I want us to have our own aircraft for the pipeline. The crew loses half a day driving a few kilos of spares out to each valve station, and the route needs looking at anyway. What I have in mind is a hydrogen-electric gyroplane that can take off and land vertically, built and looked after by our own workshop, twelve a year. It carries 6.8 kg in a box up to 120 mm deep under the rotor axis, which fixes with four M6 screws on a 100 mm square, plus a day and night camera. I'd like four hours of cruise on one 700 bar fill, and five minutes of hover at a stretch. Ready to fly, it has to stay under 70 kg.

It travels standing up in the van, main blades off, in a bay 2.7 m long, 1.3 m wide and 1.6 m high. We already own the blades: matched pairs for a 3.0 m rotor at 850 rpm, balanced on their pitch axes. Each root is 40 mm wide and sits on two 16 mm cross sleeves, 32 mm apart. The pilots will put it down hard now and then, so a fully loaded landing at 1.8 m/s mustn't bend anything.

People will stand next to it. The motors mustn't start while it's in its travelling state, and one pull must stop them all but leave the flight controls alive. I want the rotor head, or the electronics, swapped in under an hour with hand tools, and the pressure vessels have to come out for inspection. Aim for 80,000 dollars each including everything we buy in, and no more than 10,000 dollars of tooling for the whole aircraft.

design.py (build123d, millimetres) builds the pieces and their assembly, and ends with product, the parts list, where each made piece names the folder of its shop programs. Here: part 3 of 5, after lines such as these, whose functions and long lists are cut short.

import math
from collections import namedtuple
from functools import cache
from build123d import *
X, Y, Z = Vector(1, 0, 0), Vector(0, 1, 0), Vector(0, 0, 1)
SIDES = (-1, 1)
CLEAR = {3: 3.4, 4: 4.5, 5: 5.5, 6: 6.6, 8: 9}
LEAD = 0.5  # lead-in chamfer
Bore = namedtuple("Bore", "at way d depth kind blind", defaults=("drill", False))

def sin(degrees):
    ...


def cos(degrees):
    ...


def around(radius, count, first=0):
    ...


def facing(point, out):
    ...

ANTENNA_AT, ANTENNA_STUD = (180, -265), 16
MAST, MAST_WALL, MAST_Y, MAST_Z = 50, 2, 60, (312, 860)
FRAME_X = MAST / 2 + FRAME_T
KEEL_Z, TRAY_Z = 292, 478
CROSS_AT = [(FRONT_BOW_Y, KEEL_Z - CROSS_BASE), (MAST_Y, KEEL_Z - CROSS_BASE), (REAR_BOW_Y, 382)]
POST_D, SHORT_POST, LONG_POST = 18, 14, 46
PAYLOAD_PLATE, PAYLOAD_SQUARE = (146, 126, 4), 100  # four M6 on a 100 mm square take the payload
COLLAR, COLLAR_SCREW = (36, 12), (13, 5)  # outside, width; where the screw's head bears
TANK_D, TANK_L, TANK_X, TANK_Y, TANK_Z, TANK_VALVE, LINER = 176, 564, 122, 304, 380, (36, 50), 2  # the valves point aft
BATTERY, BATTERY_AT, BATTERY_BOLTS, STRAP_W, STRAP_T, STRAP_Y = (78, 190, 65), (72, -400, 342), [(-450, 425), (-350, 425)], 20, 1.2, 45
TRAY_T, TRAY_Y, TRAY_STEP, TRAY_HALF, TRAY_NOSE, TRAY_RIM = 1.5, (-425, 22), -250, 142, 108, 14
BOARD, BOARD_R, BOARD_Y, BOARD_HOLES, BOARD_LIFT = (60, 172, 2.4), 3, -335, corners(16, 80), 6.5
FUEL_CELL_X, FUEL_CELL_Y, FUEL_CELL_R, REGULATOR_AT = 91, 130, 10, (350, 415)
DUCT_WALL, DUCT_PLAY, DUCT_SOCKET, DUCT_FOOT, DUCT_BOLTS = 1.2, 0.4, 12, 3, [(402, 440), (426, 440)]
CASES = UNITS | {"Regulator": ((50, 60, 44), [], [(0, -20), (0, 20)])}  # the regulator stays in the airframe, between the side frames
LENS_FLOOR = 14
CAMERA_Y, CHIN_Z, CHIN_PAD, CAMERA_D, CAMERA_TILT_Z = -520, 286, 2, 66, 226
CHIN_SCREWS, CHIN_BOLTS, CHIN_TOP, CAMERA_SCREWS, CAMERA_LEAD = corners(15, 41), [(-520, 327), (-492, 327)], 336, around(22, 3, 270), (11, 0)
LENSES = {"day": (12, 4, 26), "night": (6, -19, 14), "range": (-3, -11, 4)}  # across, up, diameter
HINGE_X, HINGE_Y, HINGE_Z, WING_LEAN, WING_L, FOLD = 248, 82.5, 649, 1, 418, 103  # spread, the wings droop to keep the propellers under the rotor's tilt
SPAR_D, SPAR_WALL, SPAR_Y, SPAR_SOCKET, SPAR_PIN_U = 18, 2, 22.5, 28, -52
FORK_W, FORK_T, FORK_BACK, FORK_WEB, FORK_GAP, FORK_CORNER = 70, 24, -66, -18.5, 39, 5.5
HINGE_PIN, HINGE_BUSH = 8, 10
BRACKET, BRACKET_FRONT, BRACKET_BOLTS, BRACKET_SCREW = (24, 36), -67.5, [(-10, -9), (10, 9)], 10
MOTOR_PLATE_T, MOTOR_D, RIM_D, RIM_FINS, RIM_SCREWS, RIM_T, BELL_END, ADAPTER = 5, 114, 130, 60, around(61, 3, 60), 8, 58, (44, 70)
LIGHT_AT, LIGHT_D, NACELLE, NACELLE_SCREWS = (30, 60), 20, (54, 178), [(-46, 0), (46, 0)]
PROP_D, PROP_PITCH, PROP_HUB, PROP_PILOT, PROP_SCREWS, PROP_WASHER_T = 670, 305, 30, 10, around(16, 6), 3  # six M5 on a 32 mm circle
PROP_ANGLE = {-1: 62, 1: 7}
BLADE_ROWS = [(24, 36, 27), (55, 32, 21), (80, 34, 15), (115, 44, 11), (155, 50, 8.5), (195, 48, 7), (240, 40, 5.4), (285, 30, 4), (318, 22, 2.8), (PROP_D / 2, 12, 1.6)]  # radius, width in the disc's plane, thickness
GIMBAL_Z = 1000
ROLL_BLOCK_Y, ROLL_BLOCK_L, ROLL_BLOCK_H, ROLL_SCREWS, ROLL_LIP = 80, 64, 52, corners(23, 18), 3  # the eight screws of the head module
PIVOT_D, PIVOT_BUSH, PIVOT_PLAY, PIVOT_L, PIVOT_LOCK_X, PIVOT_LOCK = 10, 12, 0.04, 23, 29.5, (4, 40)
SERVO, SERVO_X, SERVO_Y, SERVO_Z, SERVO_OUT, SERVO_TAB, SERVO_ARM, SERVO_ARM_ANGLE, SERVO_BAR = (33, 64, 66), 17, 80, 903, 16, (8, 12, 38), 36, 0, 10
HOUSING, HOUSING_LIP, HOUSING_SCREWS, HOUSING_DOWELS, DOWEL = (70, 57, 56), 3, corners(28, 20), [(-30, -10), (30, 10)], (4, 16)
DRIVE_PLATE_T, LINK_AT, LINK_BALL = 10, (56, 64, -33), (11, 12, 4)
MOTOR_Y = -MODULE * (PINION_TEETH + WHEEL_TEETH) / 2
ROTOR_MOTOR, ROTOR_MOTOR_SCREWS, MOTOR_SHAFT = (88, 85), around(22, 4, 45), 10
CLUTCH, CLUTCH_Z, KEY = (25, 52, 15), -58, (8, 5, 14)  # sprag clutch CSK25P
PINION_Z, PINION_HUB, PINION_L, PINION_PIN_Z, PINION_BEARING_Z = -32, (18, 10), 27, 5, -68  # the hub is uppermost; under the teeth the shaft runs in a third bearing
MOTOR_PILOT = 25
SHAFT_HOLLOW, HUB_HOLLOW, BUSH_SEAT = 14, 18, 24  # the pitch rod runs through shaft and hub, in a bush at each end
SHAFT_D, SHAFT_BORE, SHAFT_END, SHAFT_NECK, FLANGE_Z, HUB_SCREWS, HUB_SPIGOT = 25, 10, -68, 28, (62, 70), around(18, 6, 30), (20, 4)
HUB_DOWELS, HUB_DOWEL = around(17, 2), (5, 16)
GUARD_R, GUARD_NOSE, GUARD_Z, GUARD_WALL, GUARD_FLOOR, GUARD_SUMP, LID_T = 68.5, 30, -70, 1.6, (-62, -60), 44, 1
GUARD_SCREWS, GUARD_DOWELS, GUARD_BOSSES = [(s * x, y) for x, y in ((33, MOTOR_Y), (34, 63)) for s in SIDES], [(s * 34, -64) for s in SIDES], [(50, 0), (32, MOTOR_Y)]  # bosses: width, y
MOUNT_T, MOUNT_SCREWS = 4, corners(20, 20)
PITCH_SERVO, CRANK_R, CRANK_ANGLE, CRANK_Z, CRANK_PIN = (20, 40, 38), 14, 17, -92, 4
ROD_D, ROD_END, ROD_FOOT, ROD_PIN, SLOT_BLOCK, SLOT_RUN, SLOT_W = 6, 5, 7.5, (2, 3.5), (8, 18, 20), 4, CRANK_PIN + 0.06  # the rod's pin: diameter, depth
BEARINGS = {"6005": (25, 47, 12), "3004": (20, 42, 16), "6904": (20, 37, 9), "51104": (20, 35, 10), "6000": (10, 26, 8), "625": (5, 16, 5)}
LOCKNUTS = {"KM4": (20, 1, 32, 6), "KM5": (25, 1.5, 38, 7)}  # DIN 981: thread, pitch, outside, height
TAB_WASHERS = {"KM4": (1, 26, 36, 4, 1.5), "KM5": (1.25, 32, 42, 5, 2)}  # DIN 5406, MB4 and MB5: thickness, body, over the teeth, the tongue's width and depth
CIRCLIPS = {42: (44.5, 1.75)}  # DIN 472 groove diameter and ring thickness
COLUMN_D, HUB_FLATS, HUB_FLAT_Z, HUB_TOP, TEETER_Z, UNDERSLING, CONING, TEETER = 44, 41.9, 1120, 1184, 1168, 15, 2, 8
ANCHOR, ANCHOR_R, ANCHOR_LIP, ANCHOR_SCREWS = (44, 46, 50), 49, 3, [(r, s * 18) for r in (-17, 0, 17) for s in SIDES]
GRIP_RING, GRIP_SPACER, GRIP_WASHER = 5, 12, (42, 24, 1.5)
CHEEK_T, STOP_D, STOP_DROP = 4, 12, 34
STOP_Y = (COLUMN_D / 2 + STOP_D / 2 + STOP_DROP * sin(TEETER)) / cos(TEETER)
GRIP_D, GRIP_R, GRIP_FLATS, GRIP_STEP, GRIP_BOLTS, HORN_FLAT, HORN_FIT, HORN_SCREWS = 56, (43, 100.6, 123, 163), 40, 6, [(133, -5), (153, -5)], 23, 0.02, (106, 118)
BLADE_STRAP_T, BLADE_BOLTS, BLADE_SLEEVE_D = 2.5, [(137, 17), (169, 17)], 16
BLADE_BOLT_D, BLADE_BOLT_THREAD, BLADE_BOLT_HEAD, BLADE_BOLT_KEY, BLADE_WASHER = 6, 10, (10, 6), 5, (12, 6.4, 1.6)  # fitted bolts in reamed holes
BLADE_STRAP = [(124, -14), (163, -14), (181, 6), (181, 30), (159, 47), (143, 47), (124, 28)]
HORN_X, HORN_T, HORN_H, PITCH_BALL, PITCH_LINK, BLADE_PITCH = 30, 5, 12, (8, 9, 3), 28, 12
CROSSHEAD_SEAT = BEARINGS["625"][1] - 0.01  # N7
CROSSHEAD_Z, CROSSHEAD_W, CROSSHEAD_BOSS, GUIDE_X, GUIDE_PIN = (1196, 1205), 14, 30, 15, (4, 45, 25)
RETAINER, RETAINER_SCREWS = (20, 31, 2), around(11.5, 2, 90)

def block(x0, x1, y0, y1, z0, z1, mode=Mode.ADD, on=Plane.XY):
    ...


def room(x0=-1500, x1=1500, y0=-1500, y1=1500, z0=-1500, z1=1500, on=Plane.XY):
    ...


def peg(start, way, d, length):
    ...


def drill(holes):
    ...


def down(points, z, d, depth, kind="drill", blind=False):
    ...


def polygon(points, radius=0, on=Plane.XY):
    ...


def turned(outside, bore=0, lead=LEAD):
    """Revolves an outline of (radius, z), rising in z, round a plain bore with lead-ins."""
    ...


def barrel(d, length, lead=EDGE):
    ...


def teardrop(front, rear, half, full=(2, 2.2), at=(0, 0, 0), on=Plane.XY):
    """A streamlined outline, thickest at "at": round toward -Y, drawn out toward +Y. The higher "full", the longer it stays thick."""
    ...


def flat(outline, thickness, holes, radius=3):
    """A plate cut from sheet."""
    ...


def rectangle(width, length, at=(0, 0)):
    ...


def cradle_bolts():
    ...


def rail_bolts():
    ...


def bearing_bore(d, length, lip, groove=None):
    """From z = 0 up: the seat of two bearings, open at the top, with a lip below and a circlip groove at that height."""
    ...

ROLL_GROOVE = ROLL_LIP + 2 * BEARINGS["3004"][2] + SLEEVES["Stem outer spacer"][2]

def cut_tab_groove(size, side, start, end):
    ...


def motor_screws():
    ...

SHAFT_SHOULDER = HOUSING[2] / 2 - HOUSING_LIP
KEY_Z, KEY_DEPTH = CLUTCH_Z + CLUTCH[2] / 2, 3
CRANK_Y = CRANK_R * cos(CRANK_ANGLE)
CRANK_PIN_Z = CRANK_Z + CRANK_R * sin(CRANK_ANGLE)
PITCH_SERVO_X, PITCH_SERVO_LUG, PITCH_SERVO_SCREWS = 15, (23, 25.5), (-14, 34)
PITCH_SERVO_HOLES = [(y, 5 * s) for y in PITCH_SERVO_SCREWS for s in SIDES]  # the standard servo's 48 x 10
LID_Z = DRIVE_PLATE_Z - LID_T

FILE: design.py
def guard_plan(z):
    """Round the wheel and the pinion, with lugs for screws and dowels."""
    nose = [(12, MOTOR_Y - GUARD_NOSE), (39, MOTOR_Y - 6), (39, -40)]
    outline = polygon(nose + [(-x, y) for x, y in nose[::-1]], 6)
    with BuildSketch(Plane.XY.offset(z)) as plan:
        Circle(GUARD_R)
        add(outline)
        with Locations(*GUARD_SCREWS[2:]):
            Circle(5.5)
        fillet([v for v in plan.vertices() if abs(math.hypot(v.X, v.Y) - GUARD_R) < 0.01 and abs(v.Y) > 1], 8)
    return plan.sketch


def make_guard_lid():
    """Clamped between the drive plate and the gear guard."""
    holes = [(GUARD_SCREWS + GUARD_DOWELS, CLEAR[4]), (HOUSING_SCREWS + motor_screws(), 11), ([(0, 0)], 34), ([(0, MOTOR_Y)], 26)]
    with BuildPart() as lid:
        extrude(guard_plan(0), LID_T)
        drill([hole for points, d in holes for hole in down(points, LID_T, d, LID_T)])
    return lid.part


PINION_SEAT, PINION_LIP = BEARINGS["6000"][1] - 0.01, 20  # N7; through the bore under it the inner ring is pressed onto the motor's shaft
GUARD_POCKETS = [(2 * (GUARD_R - GUARD_WALL), 0), (2 * (GUARD_NOSE - GUARD_WALL), MOTOR_Y)]  # diameter, y
GUARD_HOLES = down(GUARD_SCREWS, LID_Z, CLEAR[4], LID_Z - GUARD_FLOOR[0])
GUARD_DOWEL_HOLES = down(GUARD_DOWELS, LID_Z, DOWEL[0], DOWEL[1] / 2 + 1, "ream", True)
GUARD_THREADS = [Bore((x, y, GUARD_Z), Z, 4, GUARD_FLOOR[1] - GUARD_Z, "tap") for x, y in MOUNT_SCREWS]


def make_gear_guard():
    """The gear case: it keeps the grease in, and carries the pinion's outboard bearing and the pitch servo's mount."""
    under, floor = GUARD_FLOOR
    with BuildPart() as guard:
        extrude(guard_plan(under), LID_Z - under)
        for width, y in GUARD_BOSSES:
            block(-width / 2, width / 2, y - width / 2, y + width / 2, GUARD_Z, under)
        add([peg((0, y, floor), Z, d, LID_Z - floor) for d, y in GUARD_POCKETS], mode=Mode.SUBTRACT)
        add([peg((0, MOTOR_Y, PINION_BEARING_Z), Z, PINION_SEAT, floor - PINION_BEARING_Z), Solid.make_cone(PINION_SEAT / 2, PINION_SEAT / 2 + LEAD, LEAD, Plane((0, MOTOR_Y, floor - LEAD)))], mode=Mode.SUBTRACT)
        drill(down([(0, 0)], floor, GUARD_SUMP, floor - GUARD_Z) + down([(0, MOTOR_Y)], floor, PINION_LIP, floor - GUARD_Z) + GUARD_HOLES + GUARD_DOWEL_HOLES + GUARD_THREADS)
    return guard.part


MOUNT_Z, MOUNT_END = GUARD_Z - MOUNT_T, CRANK_Z - PITCH_SERVO[0] / 2
MOUNT_POSTS = [(PITCH_SERVO_X, PITCH_SERVO_LUG[0], CRANK_Y + y - 3.8, CRANK_Y + y + 3.8) for y in PITCH_SERVO_SCREWS]
MOUNT_GUIDE = (-SLOT_BLOCK[0] / 2 - 4, -SLOT_BLOCK[0] / 2 - 0.2, -10, 10)
MOUNT_PLATE = (-GUARD_BOSSES[0][0] / 2, GUARD_BOSSES[0][0] / 2, -GUARD_BOSSES[0][0] / 2, MOUNT_POSTS[1][3])
MOUNT_HOLES = [Bore((x, y, MOUNT_Z), Z, CLEAR[4], MOUNT_T) for x, y in MOUNT_SCREWS]
MOUNT_WAY = [Bore((0, 0, MOUNT_Z), Z, ROD_D + 0.5, MOUNT_T)]
MOUNT_THREADS = [Bore((PITCH_SERVO_LUG[0], CRANK_Y + y, CRANK_Z + z), -X, 3, PITCH_SERVO_LUG[0] - PITCH_SERVO_X, "tap") for y, z in PITCH_SERVO_HOLES]


def make_servo_mount():
    """Shuts the gear case, with four screws round the pitch rod. Two posts carry the pitch servo; a third keeps the slot block, and so the rod, from turning."""
    with BuildPart() as mount:
        block(*MOUNT_PLATE, MOUNT_Z, GUARD_Z)
        for post in (*MOUNT_POSTS, MOUNT_GUIDE):
            block(*post, MOUNT_END, MOUNT_Z)
        drill(MOUNT_HOLES + MOUNT_WAY + MOUNT_THREADS)
    return mount.part


SLOT_BLOCK_Z = CRANK_PIN_Z - 6.5
SLOT_BLOCK_HOLES = [Bore((0, SLOT_BLOCK[2] - 6.5, SLOT_BLOCK[0] / 2), -Y, ROD_END, ROD_FOOT + 0.5, "ream", True), Bore((SLOT_BLOCK[1] / 2, SLOT_BLOCK[2] - 6.5 - ROD_PIN[1], SLOT_BLOCK[0] / 2), -X, ROD_PIN[0], SLOT_BLOCK[1])]


def make_slot_block():
    """Lying, about the crank pin: the pin runs in its slot, the pitch rod is cross-pinned in its top."""
    t, w, h = SLOT_BLOCK
    with BuildPart() as piece:
        extrude(polygon(rectangle(w, h, (0, h / 2 - 6.5)), 2), t)
        with BuildSketch():
            SlotCenterToCenter(SLOT_RUN, SLOT_W)
        extrude(amount=t, mode=Mode.SUBTRACT)
        drill(SLOT_BLOCK_HOLES)
    return piece.part


ROD_Z = (SLOT_BLOCK_Z + SLOT_BLOCK[2], CROSSHEAD_Z[1] - BEARINGS["625"][2] - GIMBAL_Z)  # its two shoulders
ROD_HOLES = [Bore((0, ROD_END / 2, ROD_Z[0] - ROD_PIN[1]), -Y, ROD_PIN[0], ROD_END)]
ROD_PROFILE = [(ROD_END / 2 - LEAD, ROD_Z[0] - ROD_FOOT), (ROD_END / 2 - 0.01, ROD_Z[0] - ROD_FOOT + LEAD), (ROD_END / 2 - 0.01, ROD_Z[0]), (ROD_D / 2 - 0.02, ROD_Z[0]), (ROD_D / 2 - 0.02, ROD_Z[1]),
               (ROD_END / 2, ROD_Z[1]), (ROD_END / 2, ROD_Z[1] + 3.5), (ROD_END / 2 - 0.6, ROD_Z[1] + 3.5), (ROD_END / 2 - 0.6, ROD_Z[1] + 5), (ROD_END / 2, ROD_Z[1] + 5), (ROD_END / 2, ROD_Z[1] + 11.4), (ROD_END / 2 - 0.6, ROD_Z[1] + 12)]  # M5 at the top


def make_pitch_rod():
    with BuildPart() as rod:
        turned(ROD_PROFILE)
        drill(ROD_HOLES)
    return rod.part


# ================================================================ Rotor head
HUB_BASE = GIMBAL_Z + FLANGE_Z[1]
HUB_L = HUB_TOP - HUB_BASE
HUB_PIVOT = Bore((HUB_FLATS / 2, 0, TEETER_Z - HUB_BASE), -X, PIVOT_D, HUB_FLATS, "ream")
HUB_WAY = Bore((0, 0, 0), Z, HUB_HOLLOW, HUB_L - BUSH_SEAT - 4, blind=True)
HUB_HOLES = [*(Bore((x, y, 0), Z, 4, 14, "tap", True) for x, y in HUB_SCREWS), *(Bore((x, y, 0), Z, HUB_DOWEL[0], HUB_DOWEL[1] / 2 + 0.5, "ream", True) for x, y in HUB_DOWELS),  # the dowels carry the torque
             *down([(s * GUIDE_X, 0) for s in SIDES], HUB_L, GUIDE_PIN[0], GUIDE_PIN[2], "ream", True)]  # the guide pins run on through the teeter pins


def make_hub():
    with BuildPart() as hub:
        turned(barrel(COLUMN_D, HUB_L, LEAD), SHAFT_BORE)
        r, deep = HUB_SPIGOT[0] / 2, HUB_SPIGOT[1] + 1
        revolve(polygon([(0, 0), (r + LEAD, 0), (r, LEAD), (r, deep), (0, deep)], on=Plane.XZ), Axis.Z, mode=Mode.SUBTRACT)
        for s in SIDES:
            block(s * HUB_FLATS / 2, s * COLUMN_D, -COLUMN_D, COLUMN_D, HUB_FLAT_Z - HUB_BASE, HUB_L, Mode.SUBTRACT)
        drill([HUB_WAY, HUB_PIVOT, *HUB_HOLES])
    return hub.part


def coned(radius, up):
    """From the teeter axis, for a point of the rear grip's frame."""
    return (radius * cos(CONING) - up * sin(CONING), radius * sin(CONING) + up * cos(CONING) - UNDERSLING)


def cheek_screws():
    return [(s * y, z) for s in SIDES for y, z in (coned(ANCHOR_R + ANCHOR[2] / 2 + r, up) for r, up in ANCHOR_SCREWS)]


def stop_bolts():
    return [(s * STOP_Y, -STOP_DROP) for s in SIDES]


CHEEK_HOLES = down(cheek_screws() + stop_bolts(), CHEEK_T, CLEAR[5], CHEEK_T) + down([(0, 0)], CHEEK_T, PIVOT_BUSH, CHEEK_T, "ream")


def make_cheek_plate():
    end = ANCHOR_R + ANCHOR[2]
    rear = [(STOP_Y - 9, -STOP_DROP - 8), coned(end, -ANCHOR[1] / 2 - 2), coned(end, ANCHOR[1] / 2 + 2), (10, 13)]
    return flat(rear + [(-y, z) for y, z in rear[::-1]], CHEEK_T, CHEEK_HOLES, 4)


ANCHOR_HOLES = [Bore((s * ANCHOR[0] / 2, up, ANCHOR[2] / 2 + r), X * -s, 5, 7, "tap", True) for s in SIDES for r, up in ANCHOR_SCREWS]


def make_anchor_block():
    """Z runs inward from the lip that takes the blade's pull."""
    w, h, length = ANCHOR
    with BuildPart() as anchor:
        extrude(polygon(rectangle(w, h), 1), length)
        bearing_bore(BEARINGS["6904"][1], length, ANCHOR_LIP)
        drill(ANCHOR_HOLES)
    return anchor.part


GRIP_SHOULDER = ANCHOR_R + ANCHOR[2] - ANCHOR_LIP
GRIP_BEARING = GRIP_SHOULDER - BEARINGS["6904"][2]
GRIP_THRUST = GRIP_BEARING - GRIP_SPACER - BEARINGS["51104"][2]  # the thrust bearing takes the blade's pull; a radial bearing on each side of it takes the bending
GRIP_NUT = GRIP_THRUST - GRIP_RING - BEARINGS["6904"][2]
GRIP_PROFILE = [(9.2, GRIP_R[0]), (10, GRIP_R[0] + 0.8), (10, GRIP_NUT), (9.2, GRIP_NUT), (9.2, GRIP_NUT + 2), (10, GRIP_NUT + 2), (10, GRIP_SHOULDER), (11.9, GRIP_SHOULDER + ANCHOR_LIP), (11.9, GRIP_R[1]),  # M20 x 1 and its relief
                (GRIP_D / 2 - 1, GRIP_R[1]), (GRIP_D / 2, GRIP_R[1] + 1), (GRIP_D / 2, GRIP_R[3] - 3), (GRIP_D / 2 - 3, GRIP_R[3])]
GRIP_HOLES = [*(Bore((-GRIP_FLATS / 2, up, r), X, BLADE_BOLT_D, GRIP_FLATS, "ream") for r, up in GRIP_BOLTS), *(Bore((-HORN_FLAT, 0, r), X, 4, 10, "tap", True) for r in HORN_SCREWS)]

def make_grip():
    """Z runs outward along the blade, Y is up; the horn is keyed in a groove on the trailing side, at -X."""
    with BuildPart() as grip:
        turned(GRIP_PROFILE)
        for s in SIDES:
            block(s * GRIP_FLATS / 2, s * GRIP_D, -GRIP_D, GRIP_D, GRIP_R[2], GRIP_R[3] + 1, Mode.SUBTRACT)
        block(-GRIP_D, GRIP_D, GRIP_STEP, GRIP_D, GRIP_R[2], GRIP_R[3] + 1, Mode.SUBTRACT)
        block(-HORN_FLAT, -GRIP_D, -(HORN_H + HORN_FIT) / 2, (HORN_H + HORN_FIT) / 2, GRIP_R[1] - 1, GRIP_R[2] + 1, Mode.SUBTRACT)
        cut_tab_groove("KM4", -1, GRIP_R[0], GRIP_NUT)
        drill(GRIP_HOLES)
    return grip.part


BLADE_STRAP_HOLES = down(GRIP_BOLTS + BLADE_BOLTS, BLADE_STRAP_T, BLADE_BOLT_D, BLADE_STRAP_T, "ream")


def make_blade_strap():
    return flat(BLADE_STRAP, BLADE_STRAP_T, BLADE_STRAP_HOLES, 5)


HORN_PAD = HORN_X + HORN_T - HORN_FLAT
HORN_HOLES = down([(r, 0) for r in HORN_SCREWS], HORN_PAD, CLEAR[4], HORN_PAD) + down([(0, 0)], HORN_T, 3, HORN_T, "tap")


def make_pitch_horn():
    """Lying on its outer face: X runs from the link's ball to the pad on the grip."""
    with BuildPart() as horn:
        extrude(polygon(rectangle(GRIP_R[2] + HORN_H / 2, HORN_H, (GRIP_R[2] / 2 - HORN_H / 4, 0)), 3), HORN_PAD)
        block(-10, GRIP_R[1], -HORN_H, HORN_H, HORN_T, HORN_PAD + 1, Mode.SUBTRACT)
        drill(HORN_HOLES)
    return horn.part


PITCH_TOP_Z = TEETER_Z - UNDERSLING + PITCH_LINK
CROSSHEAD_T = CROSSHEAD_Z[1] - CROSSHEAD_Z[0]
CROSSHEAD_LEG = CROSSHEAD_Z[1] - PITCH_TOP_Z + 5
CROSSHEAD_GUIDES = [Bore((s * GUIDE_X, 0, 0), Z, GUIDE_PIN[0] + 0.1, CROSSHEAD_T) for s in SIDES]
CROSSHEAD_EARS = [Bore((s * (HORN_X + HORN_T), 0, CROSSHEAD_LEG - 5), X * -s, 3, HORN_T, "tap") for s in SIDES]
CROSSHEAD_THREADS = [Bore((x, y, 0), Z, 3, CROSSHEAD_T, "tap") for x, y in RETAINER_SCREWS]


def make_crosshead():
    """Upside down. The pitch rod pulls it down through a bearing; two pins in the hub turn it."""
    out, (_, ring_d, seat_h) = HORN_X + HORN_T, BEARINGS["625"]
    with BuildPart() as head:
        with BuildSketch() as plan:
            add(polygon(rectangle(2 * out, CROSSHEAD_W), 1))
            Circle(CROSSHEAD_BOSS / 2)
            fillet([v for v in plan.vertices() if abs(v.X) < CROSSHEAD_BOSS / 2], 6)
        extrude(amount=CROSSHEAD_LEG)
        block(-HORN_X, HORN_X, -CROSSHEAD_BOSS, CROSSHEAD_BOSS, CROSSHEAD_T, CROSSHEAD_LEG + 1, Mode.SUBTRACT)
        add([peg((0, 0, -1), Z, CROSSHEAD_SEAT, seat_h + 1), peg((0, 0, 0), Z, ring_d - 4, CROSSHEAD_T + 1)], mode=Mode.SUBTRACT)
        drill(CROSSHEAD_GUIDES + CROSSHEAD_EARS + CROSSHEAD_THREADS)
    return head.part


def make_bearing_retainer():
    """Shuts the crosshead's bearing in, so that the pitch rod can push as well as pull."""
    w, length, t = RETAINER
    return flat(rectangle(w, length), t, down(RETAINER_SCREWS, t, CLEAR[3], t) + down([(0, 0)], t, BEARINGS["625"][1] - 3, t), 8)


# ================================================================ Bought parts, modelled simply
@cache
def make_standard(name):
    """Screws bear on z = 0 and point down; nuts stand on it."""
    kind, size = name.split()
    d, length = (*map(float, size.lstrip("M").split("x")), 0)[:2]
    with BuildPart() as part:
        if kind in ("ISO4762", "ISO7380", "TAPPING"):
            head, high = {"ISO4762": ({3: 5.5, 4: 7, 5: 8.5, 6: 10}.get(d), d), "ISO7380": ({3: 5.7, 4: 7.6, 5: 9.5, 6: 10.5, 8: 14}.get(d), 0.55 * d), "TAPPING": (5.5, 2.4)}[kind]
            crown = [(head / 2, 0.9 * high), (0.45 * head, high)] if kind == "ISO4762" else [(head / 2, 0.15 * high), (0.45 * head, 0.4 * high), (0.33 * head, 0.78 * high), (0.2 * head, high)]
            tip = (0.3, 2.3) if kind == "TAPPING" else (0.38 * d, 0.12 * d)
            turned([(tip[0], -length), (d / 2, tip[1] - length), (d / 2, 0), (head / 2, 0), *crown])
            with BuildSketch(Plane.XY.offset(high)):
                RegularPolygon((0.46 if kind == "ISO4762" else 0.33) * d, 6)
            extrude(amount=-0.55 * high, mode=Mode.SUBTRACT)
        elif kind in ("ISO10511", "ISO4035"):
            flats, high, collar = {4: (7, 3.2, 5), 5: (8, 4.7, 6.2), 6: (10, 5.2, 7)}[d] if kind == "ISO10511" else (8, 2.5, 2.5)
            with BuildSketch():
                RegularPolygon(flats / 2, 6, major_radius=False)
            extrude(amount=high)
            add(peg((0, 0, 0), Z, 0.9 * flats, collar))
            drill(down([(0, 0)], collar, d, collar))
        else:
            turned({"INSERT": [(d / 2 + 0.5, -length), (d / 2 + 0.5, 0)], "CLINCH": [(2.7, -0.9), (2.7, 0), (3.95, 0), (3.95, 2)], "STANDOFF": [(2.1, 0), (2.1, length)], "ISO2338": [(d / 2, 0), (d / 2, length)]}[kind], d * (kind != "ISO2338"), 0)
    return part.part


@cache
def ring(d, bore, length, flange=None):
    """A plain ring or bush on z = 0; a flange (diameter, thickness) lies under it."""
    with BuildPart() as part:
        turned([(flange[0] / 2, -flange[1]), (flange[0] / 2, 0), (d / 2, 0), (d / 2, length)] if flange else [(d / 2, 0), (d / 2, length)], bore, 0)
    return part.part


def make_bearing(size, which):
    bore, outside, width = BEARINGS[size]
    split = bore + 0.32 * (outside - bore)
    return ring(split, bore, width) if which == "inner" else ring(outside, split + 0.4, width)


def make_thrust_bearing(which):
    """The shaft washer with the balls, or the housing washer."""
    bore, outside, high = BEARINGS["51104"]
    return ring(outside, bore, high - 3.05) if which == "inner" else ring(outside, bore + 1, 3)


@cache
def make_tab_washer(size):
    """Its tongue lies in the shaft's groove at +X, and the tooth there is folded into a slot of the nut."""
    (d, _, outside, high), (t, body, over, width, depth) = LOCKNUTS[size], TAB_WASHERS[size]
    rise, fold = (over - body) / 2 * sin(20), outside / 2 - 1.8
    with BuildPart() as washer:
        turned([(body / 2, 0), (over / 2, rise), (over / 2, rise + t), (body / 2, t)], d, 0)
        with PolarLocations(over / 2, 11, 180 / 11):
            Box(over - body - 1, 4.5, 2 * high, mode=Mode.SUBTRACT)
        block(fold + t, over, -4, 4, -1, high, Mode.SUBTRACT)
        block(fold, fold + t, -1.8, 1.8, t, high - 1)
        block(d / 2 - depth, d / 2 + 1, -width / 2, width / 2, 0, t)
    return washer.part


@cache
def make_locknut(size):
    d, _, outside, high = LOCKNUTS[size]
    with BuildPart() as nut:
        turned([(d / 2 + 2.7, 0), (outside / 2, 1.5), (outside / 2, high)], d, 0)
        with PolarLocations(outside / 2, 4):
            Box(4, 4, 4 * high, mode=Mode.SUBTRACT)
    return nut.part


@cache
def make_circlip(bore):
    groove, t = CIRCLIPS[bore]
    with BuildPart() as clip:
        turned([(groove / 2 - 0.05, 0), (groove / 2 - 0.05, t)], bore - 4.5, 0)
        block(-3, 3, 0, bore, -1, t + 1, Mode.SUBTRACT)
    return clip.part


@cache
def make_shoulder_screw(d, length, thread, thread_l, head, key):
    """The head bears on z = 0; the shoulder is 0.04 under its size."""
    with BuildPart() as screw:
        turned([(thread / 2 - 0.6, -length - thread_l), (thread / 2, 0.6 - length - thread_l), (thread / 2, -length), (d / 2 - 0.02, -length), (d / 2 - 0.02, 0), (head[0] / 2, 0), (head[0] / 2, head[1] - 0.5), (head[0] / 2 - 0.5, head[1])])
        with BuildSketch(Plane.XY.offset(head[1])):
            RegularPolygon(0.58 * key, 6)
        extrude(amount=-2.5, mode=Mode.SUBTRACT)
    return screw.part


@cache
def make_hex_spacer():
    with BuildPart() as spacer:
        with BuildSketch():
            RegularPolygon(4, 6, major_radius=False)
        extrude(amount=MAST)
        add([peg((0, 0, 0), Z, 4, 15), peg((0, 0, MAST), -Z, 4, 15)], mode=Mode.SUBTRACT)
    return spacer.part


@cache
def make_collar():
    """Slit along +X; its screw comes from +Y."""
    (d, width), (x, y) = COLLAR, COLLAR_SCREW
    with BuildPart() as collar:
        turned(barrel(d, width), SPAR_D, 0)
        block(0, d, -0.75, 0.75, -1, width + 1, Mode.SUBTRACT)
        add([peg((x, y, width / 2), Y, 7.6, d), peg((x, 0, width / 2), Y, CLEAR[4], d), peg((x, 0, width / 2), -Y, 4, d)], mode=Mode.SUBTRACT)
    return collar.part


@cache
def make_ball(d, width, bore):
    """A link's ball with its two collars, about Z."""
    with BuildPart() as ball:
        Sphere(d / 2)
        Cylinder(bore / 2 + 1.2, width)
        drill(down([(0, 0)], width / 2, bore, width))
    return ball.part


@cache
def make_link(d, length, crossed):
    """Two eyes, at z = 0 and z = length; the upper one's axis is X, the lower one's X or, if crossed, Y."""
    with BuildPart() as link:
        add(peg((0, 0, 0), Z, d / 2 - 0.2, length))
        with BuildSketch(Plane.XY.offset(length / 2)):  # the turnbuckle's hexagon
            RegularPolygon(0.4 * d, 6)
        extrude(amount=2, both=True)
        for z, way in ((0, Y if crossed else X), (length, X)):
            add(peg(Z * z - way * d / 4, way, 1.5 * d, d / 2))
            with Locations((0, 0, z)):
                Sphere(d / 2 + 0.02, mode=Mode.SUBTRACT)
    return link.part


def make_servo_case():
    """About the output shaft; the case lies aft of y = 0."""
    (w, h, deep), (lug_front, lug_back, lug) = SERVO, SERVO_TAB
    with BuildPart() as case:
        extrude(polygon(rectangle(w, h, (0, SERVO_OUT)), 3, Plane.XZ), -deep)
        block(-w / 2, w / 2, lug_front, lug_back, SERVO_OUT - lug - 5, SERVO_OUT + lug + 5)
        add(peg((0, 0, 0), Y, 10.06, 10), mode=Mode.SUBTRACT)
        drill([Bore((0, lug_front, SERVO_OUT + s * lug), Y, CLEAR[4], lug_back - lug_front) for s in SIDES])
    return case.part


def servo_arm(radius, front, back, hub, shaft, hole):
    """Output shaft and arm, about Z; the case's face is z = 0."""
    with BuildPart() as arm:
        with BuildSketch(Plane.XY.offset(back)):
            Circle(hub / 2)
            with Locations((radius, 0)):
                Circle(hole / 2 + 3)
            make_hull()
        extrude(amount=front - back)
        add(peg((0, 0, -9.95), Z, shaft, 10 + back))
        drill(down([(radius, 0)], front, hole, front - back))
    return arm.part


def make_pitch_servo_case():
    """About the output shaft; the case lies at +X."""
    (h, w, deep), (front, back) = PITCH_SERVO, (x - PITCH_SERVO_X for x in PITCH_SERVO_LUG)
    with BuildPart() as case:
        block(0, deep, -10, w - 10, -h / 2, h / 2)
        block(front, back, PITCH_SERVO_SCREWS[0] - 4, PITCH_SERVO_SCREWS[1] + 4, -h / 2, h / 2)
        add(peg((0, 0, 0), X, 6.06, 10), mode=Mode.SUBTRACT)
        drill([Bore((front, y, z), X, CLEAR[3], back - front) for y, z in PITCH_SERVO_HOLES])
    return case.part


def make_rotor_stator():
    d, h = ROTOR_MOTOR
    with BuildPart() as stator:
        turned([(MOTOR_PILOT / 2 - 0.02, -3), (MOTOR_PILOT / 2 - 0.02, 0), (32, 0), (32, 12), (d / 2 - 6, 13), (d / 2 - 6, h - 8)], MOTOR_SHAFT + 0.06, 0)
        add([peg((x, y, 0), Z, 5, 11) for x, y in ROTOR_MOTOR_SCREWS], mode=Mode.SUBTRACT)
    return stator.part


def make_rotor_bell():
    (d, h), end = ROTOR_MOTOR, PINION_BEARING_Z + HOUSING[2] / 2
    with BuildPart() as bell:
        turned([(MOTOR_SHAFT / 2, end), (MOTOR_SHAFT / 2, h - 7.95), (d / 2 - 5, h - 7.95), (d / 2 - 5, 13), (d / 2, 13), (d / 2, h - 5), (d / 2 - 5, h)])
        drill(down(around(25, 6), h, 14, 6) + [Bore((5, 0, PINION_Z - PINION_PIN_Z + HOUSING[2] / 2), -X, 4, 10)])
    return bell.part


def make_propeller_stator():
    """On the motor plate; its finned rim shows round the bell."""
    with BuildPart() as stator:
        with BuildSketch():
            Circle(MOTOR_D / 2 + 3)
            with PolarLocations(RIM_D / 2 - 3, RIM_FINS):
                Rectangle(6, 2.4)
            with Locations(*RIM_SCREWS):
                Circle(5.5)
        extrude(amount=RIM_T)
        add(peg((0, 0, RIM_T), Z, MOTOR_D - 12, BELL_END - MOTOR_PLATE_T - RIM_T - 5))
        add([peg((0, 0, 0), Z, MOTOR_D - 10, 4), peg((0, 0, 8), Z, 15.06, 60)], mode=Mode.SUBTRACT)
        drill(down(RIM_SCREWS, RIM_T, CLEAR[4], RIM_T))
    return stator.part


def make_propeller_bell():
    r, (d, face), low = MOTOR_D / 2, ADAPTER, MOTOR_PLATE_T + RIM_T + 1
    with BuildPart() as bell:
        turned([(7.5, 14), (7.5, BELL_END - 4.95), (r - 5, BELL_END - 4.95), (r - 5, low), (r, low), (r, BELL_END - 4), (r - 4, BELL_END), (d / 2, BELL_END), (d / 2, face), (PROP_PILOT / 2 - 0.02, face), (PROP_PILOT / 2 - 0.02, face + PROP_HUB + PROP_WASHER_T)])
        add([peg((x, y, face), -Z, 5, 14) for x, y in PROP_SCREWS], mode=Mode.SUBTRACT)
    return bell.part


@cache
def make_right_propeller():
    """Three carbon blades, the first along +X; seen from the front it turns anticlockwise."""
    sections = []
    for radius, seen, thick in BLADE_ROWS:
        twist = min(math.degrees(math.atan(PROP_PITCH / (2 * math.pi * radius))), 0.32 * radius)
        chord, sweep = seen / cos(twist), -6 * max(radius - 285, 0) / 50
        on = Plane((radius, sweep, PROP_HUB / 2), x_dir=(0, sin(twist), -cos(twist)), z_dir=-X)
        lead = 0.5 if radius < 60 else 0.36
        sections.append(teardrop(lead * chord, (1 - lead) * chord, thick / 2, (2, 2), (0, (lead - 0.5) * chord, 0), on))
    blade = Solid.make_loft(sections)
    with BuildPart() as propeller:
        with BuildSketch() as hub:
            Circle(30)
            with PolarLocations(22, 3):
                Rectangle(64, 30)
            fillet([v for v in hub.vertices() if math.hypot(v.X, v.Y) < 31], 34)
        extrude(amount=PROP_HUB)
        revolve(polygon([(0, 0), (26, 0), (38, 3), (50, 12), (50, PROP_HUB - 12), (38, PROP_HUB - 3), (26, PROP_HUB), (0, PROP_HUB)], on=Plane.XZ), Axis.Z, mode=Mode.INTERSECT)
        add([blade.rotate(Axis.Z, 120 * k) for k in range(3)])
        drill(down(PROP_SCREWS, PROP_HUB, 5.2, PROP_HUB) + down([(0, 0)], PROP_HUB, PROP_PILOT, PROP_HUB))
    return propeller.part


def make_left_propeller():
    with BuildPart() as left:
        add(make_right_propeller())
        mirror(about=Plane.XZ, mode=Mode.REPLACE)
    return left.part


def make_light():
    with BuildPart() as light:
        Cylinder(LIGHT_D / 2, 22, align=(Align.CENTER, Align.CENTER, Align.MAX))
        fillet(light.edges().sort_by(Axis.Z)[0], 9)
    return light.part


def make_clutch():
    bore, outside, width = CLUTCH
    with BuildPart() as clutch:
        turned(barrel(outside, width), bore, 0)
        block(0, bore / 2 + KEY[1] - KEY_DEPTH + 0.1, -KEY[0] / 2, KEY[0] / 2, -1, width + 1, Mode.SUBTRACT)
    return clutch.part


def make_key():
    w, h, length = KEY
    with BuildPart() as key:
        Box(h, w - 0.02, length, align=(Align.MIN, Align.CENTER, Align.CENTER))
    return key.part


def make_pickup():
    """Counts the six steel screw heads under the shaft's flange."""
    with BuildPart() as pickup:
        block(-5, 5, -5, 5, 0, FLANGE_Z[0] - HOUSING[2] / 2 - 1)
        block(-5, 5, 0, 17, 0, 4)
        drill(down([(0, 12)], 4, CLEAR[3], 4))
    return pickup.part


def make_cylinder():
    """Type IV hydrogen cylinder along Z, with its solenoid valve in the M18 x 1.5 neck at z = 0."""
    r, dome = TANK_D / 2, 66
    with BuildPart() as cylinder:
        Cylinder(r, TANK_L, align=(Align.CENTER, Align.CENTER, Align.MIN))
        fillet(cylinder.edges().filter_by(GeomType.CIRCLE), dome)
        add(peg((0, 0, 0), -Z, *TANK_VALVE))
    return cylinder.part


def make_battery():
    with BuildPart() as battery:
        Box(*BATTERY, align=(Align.CENTER, Align.CENTER, Align.MIN))
        fillet(battery.edges().filter_by(Axis.Y), 3)
    return battery.part


def make_strap():
    w, _, h = BATTERY
    with BuildPart() as strap:
        for grow, mode in ((STRAP_T, Mode.ADD), (0, Mode.SUBTRACT)):
            extrude(polygon(rectangle(w + 2 * grow, h + 3 + 2 * grow, (0, h / 2 - 1.5)), 0.1 + grow, Plane.XZ), STRAP_W / 2, both=True, mode=mode)
    return strap.part


@cache
def make_unit(name):
    (w, length, h), _, holes = CASES[name]
    with BuildPart() as unit:
        if name == "Contactor":
            extrude(polygon(rectangle(w, 16), 6), 10)
            add([peg((0, 0, 0), Z, length, h - 8), *(peg((s * 10, 0, h - 8), Z, 8, 8) for s in SIDES)])
        elif name == "Fuel cell":  # air comes in through filters in its sides, and leaves through the fan in its rear end
            extrude(polygon(rectangle(w, h, (0, h / 2)), FUEL_CELL_R, Plane.XZ), length / 2, both=True)
            chamfer(unit.faces().sort_by(Axis.Y)[-1].edges(), 2)
            add([room(s * (w / 2 - 2), s * w, 80 - length / 2, length / 2 - 80, 16, h - 16) for s in SIDES], mode=Mode.SUBTRACT)
            add(peg((0, length / 2, h / 2), -Y, w - 10, 6) - peg((0, length / 2, h / 2), -Y, 34, 6), mode=Mode.SUBTRACT)
        else:
            extrude(polygon(rectangle(w, length), 3), h)
        if "controller" in name:  # cooling fins
            with Locations((0, 0, h)), GridLocations(6, 1, int(w / 6) - 1, 1):
                Box(3, length + 2, 16, mode=Mode.SUBTRACT)
        add([peg((x, y, 0), Z, 4, 8) for x, y in holes], mode=Mode.SUBTRACT)
    return unit.part


def make_antenna():
    """Stands on z = 0; its M16 x 1 stud passes through the skin."""
    with BuildPart() as antenna:
        turned([(ANTENNA_STUD / 2, -10), (ANTENNA_STUD / 2, 0), (14, 0), (14, 14), (12, 15), (12, 19), (15, 20), (14.5, 26), (12, 28), (12, 62), (9, 66)])
    return antenna.part


def make_antenna_nut():
    with BuildPart() as nut:
        with BuildSketch():
            RegularPolygon(9.5, 6, major_radius=False)
        extrude(amount=4)
        drill(down([(0, 0)], 4, ANTENNA_STUD, 4))
    return nut.part


def make_puck(d, h, stub=None):
    with BuildPart() as puck:
        Cylinder(d / 2, h, align=(Align.CENTER, Align.CENTER, Align.MIN))
        fillet(puck.edges().sort_by(Axis.Z)[-1], min(h, d) / 3)
        if stub:
            add(peg((0, 0, 0), -Z, *stub))
    return puck.part


def make_camera_base():
    """Hangs from z = 0."""
    with BuildPart() as base:
        turned([(10, -14), (10, -5), (CAMERA_D / 2 - 3, -5), (CAMERA_D / 2 - 3, 0)])
        add([peg((x, y, 0), -Z, 3, 4.5) for x, y in CAMERA_SCREWS], mode=Mode.SUBTRACT)
    return base.part


def make_camera_yoke():
    """About the tilt axis."""
    r, top = CAMERA_D / 2, CHIN_Z - CHIN_PAD - 5.05 - CAMERA_TILT_Z
    with BuildPart() as yoke:
        add(peg((0, 0, 35), Z, CAMERA_D, top - 35))
        with BuildSketch(Plane.YZ.offset(-r - 2)):
            Circle(28)
            with Locations((0, 18)):
                Rectangle(44, 36)
        extrude(amount=21)
        fillet(yoke.faces().sort_by(Axis.X)[0].edges(), 6)
        add([peg((0, 0, top), -Z, 20.06, 9), peg((-13, 0, 0), -X, 20.06, 11)], mode=Mode.SUBTRACT)
    return yoke.part


def make_camera_head():
    with BuildPart() as head:
        add(peg((-10, 0, 0), X, 64, 45))
        fillet(head.edges().filter_by(GeomType.CIRCLE).sort_by(Axis.X)[-1], 16)
        add(peg((-10, 0, 0), -X, 20, 13.95))
        add([peg((x, -LENS_FLOOR, z), -Y, d, 20) for x, z, d in LENSES.values()], mode=Mode.SUBTRACT)
    return head.part


def make_lens(name):
    x, z, d = LENSES[name]
    return ring(d, 0, math.sqrt(32 ** 2 - (abs(z) + d / 2) ** 2) - LENS_FLOOR - 0.5)


def lens_seat(name):
    x, z, _ = LENSES[name]
    return facing((x, -LENS_FLOOR, z), -Y)


# ================================================================ Places. Of a pair, the left or the front one comes first
def frame(point, x_dir, z_dir):
    return Location(Plane(Vector(point), x_dir=Vector(x_dir), z_dir=Vector(z_dir)))


def handed(s):
    return Rot(0, 0, 90 - 90 * s)


def across(x, spots):
    """Screws that go in from both sides, at these y and z."""
    return [facing((s * x, y, z), X * s) for s in SIDES for y, z in spots]


def bolts(x, spots, side=1):
    return [facing((side * x, y, z), X * side) for y, z in spots]


def sunk(places, depth=0):
    return [p.location * Pos(0, 0, -depth) for p in places]


def aloft(x, y, z):
    """A point of the head, whose y counts from the rotor shaft."""
    return Vector(x, MAST_Y + y, z)


def on_head(places):
    return [HEAD * at for at in places]


FLIP = Rot(0, 180, 0)
HEAD = Pos(0, MAST_Y, 0)
GIMBAL = HEAD * Pos(0, 0, GIMBAL_Z)
HINGE = {s: Pos(s * HINGE_X, HINGE_Y, HINGE_Z) * handed(s) for s in SIDES}
WING = {s: Pos(s * HINGE_X, HINGE_Y, HINGE_Z) * Rot(0, s * WING_LEAN, 0) for s in SIDES}
MOTOR = {s: WING[s] * Pos(0, BRACKET_FRONT, WING_L) * Rot(90, 0, 0) for s in SIDES}
PROPELLER = {s: MOTOR[s] * Rot(0, 0, PROP_ANGLE[s]) for s in SIDES}
GRIP = {s: HEAD * Pos(0, 0, TEETER_Z - UNDERSLING) * handed(s) * frame((0, 0, 0), -X, (0, cos(CONING), sin(CONING))) for s in SIDES}
STEM = frame(GIMBAL.position, X, Y)
ROTOR_DRIVE = GIMBAL * Pos(0, MOTOR_Y, 0) * Rot(0, 0, -90)
SERVO_BALL = {s: aloft(s * (SERVO_X + SERVO_ARM * cos(SERVO_ARM_ANGLE)), LINK_AT[1], SERVO_Z + SERVO_ARM * sin(SERVO_ARM_ANGLE)) for s in SIDES}
HEAD_BALL = {s: aloft(s * LINK_AT[0], LINK_AT[1], GIMBAL_Z + LINK_AT[2]) for s in SIDES}
PUSHROD = {s: (HEAD_BALL[s] - SERVO_BALL[s]).normalized() for s in SIDES}
CRANK = frame(aloft(PITCH_SERVO_X, CRANK_Y, GIMBAL_Z + CRANK_Z), (0, -cos(CRANK_ANGLE), sin(CRANK_ANGLE)), -X)
CAMERA = Pos(0, CAMERA_Y, CAMERA_TILT_Z)
TRAY_TOP = TRAY_Z + TRAY_T
BOARD_Z = TRAY_TOP + BOARD_LIFT
COLLARS = [frame((s * (FRAME_X + COLLAR[1] / 2) - k * COLLAR[1] / 2, HINGE_Y + k * SPAR_Y, HINGE_Z), -Z, X * k) for s in SIDES for k in SIDES]
SPACER_SPOTS = cradle_bolts() + BATTERY_BOLTS + rail_bolts() + DUCT_BOLTS
SHAFT_BEARINGS = (-HOUSING[2] / 2, SHAFT_SHOULDER - BEARINGS["6005"][2])
STEM_BEARINGS = (ROLL_BLOCK_Y + ROLL_LIP, ROLL_BLOCK_Y + ROLL_GROOVE - BEARINGS["3004"][2])
PAYLOAD = Pos(0, MAST_Y, CROSS_AT[1][1] - LONG_POST - PAYLOAD_PLATE[2])
HINGE_SCREW = (HINGE_PIN, FORK_W, 6, 11, (13, 5.5), 4)  # shoulder, its length, thread, its length, head, key
BLADE_SCREW = (BLADE_BOLT_D, GRIP_FLATS + 2 * BLADE_STRAP_T, BLADE_BOLT_D, BLADE_BOLT_THREAD, BLADE_BOLT_HEAD, BLADE_BOLT_KEY)


def strap_bolts(side, above=0):
    return bolts(GRIP_FLATS / 2 + BLADE_STRAP_T + above, [(up, r) for r, up in GRIP_BOLTS + BLADE_BOLTS], side)
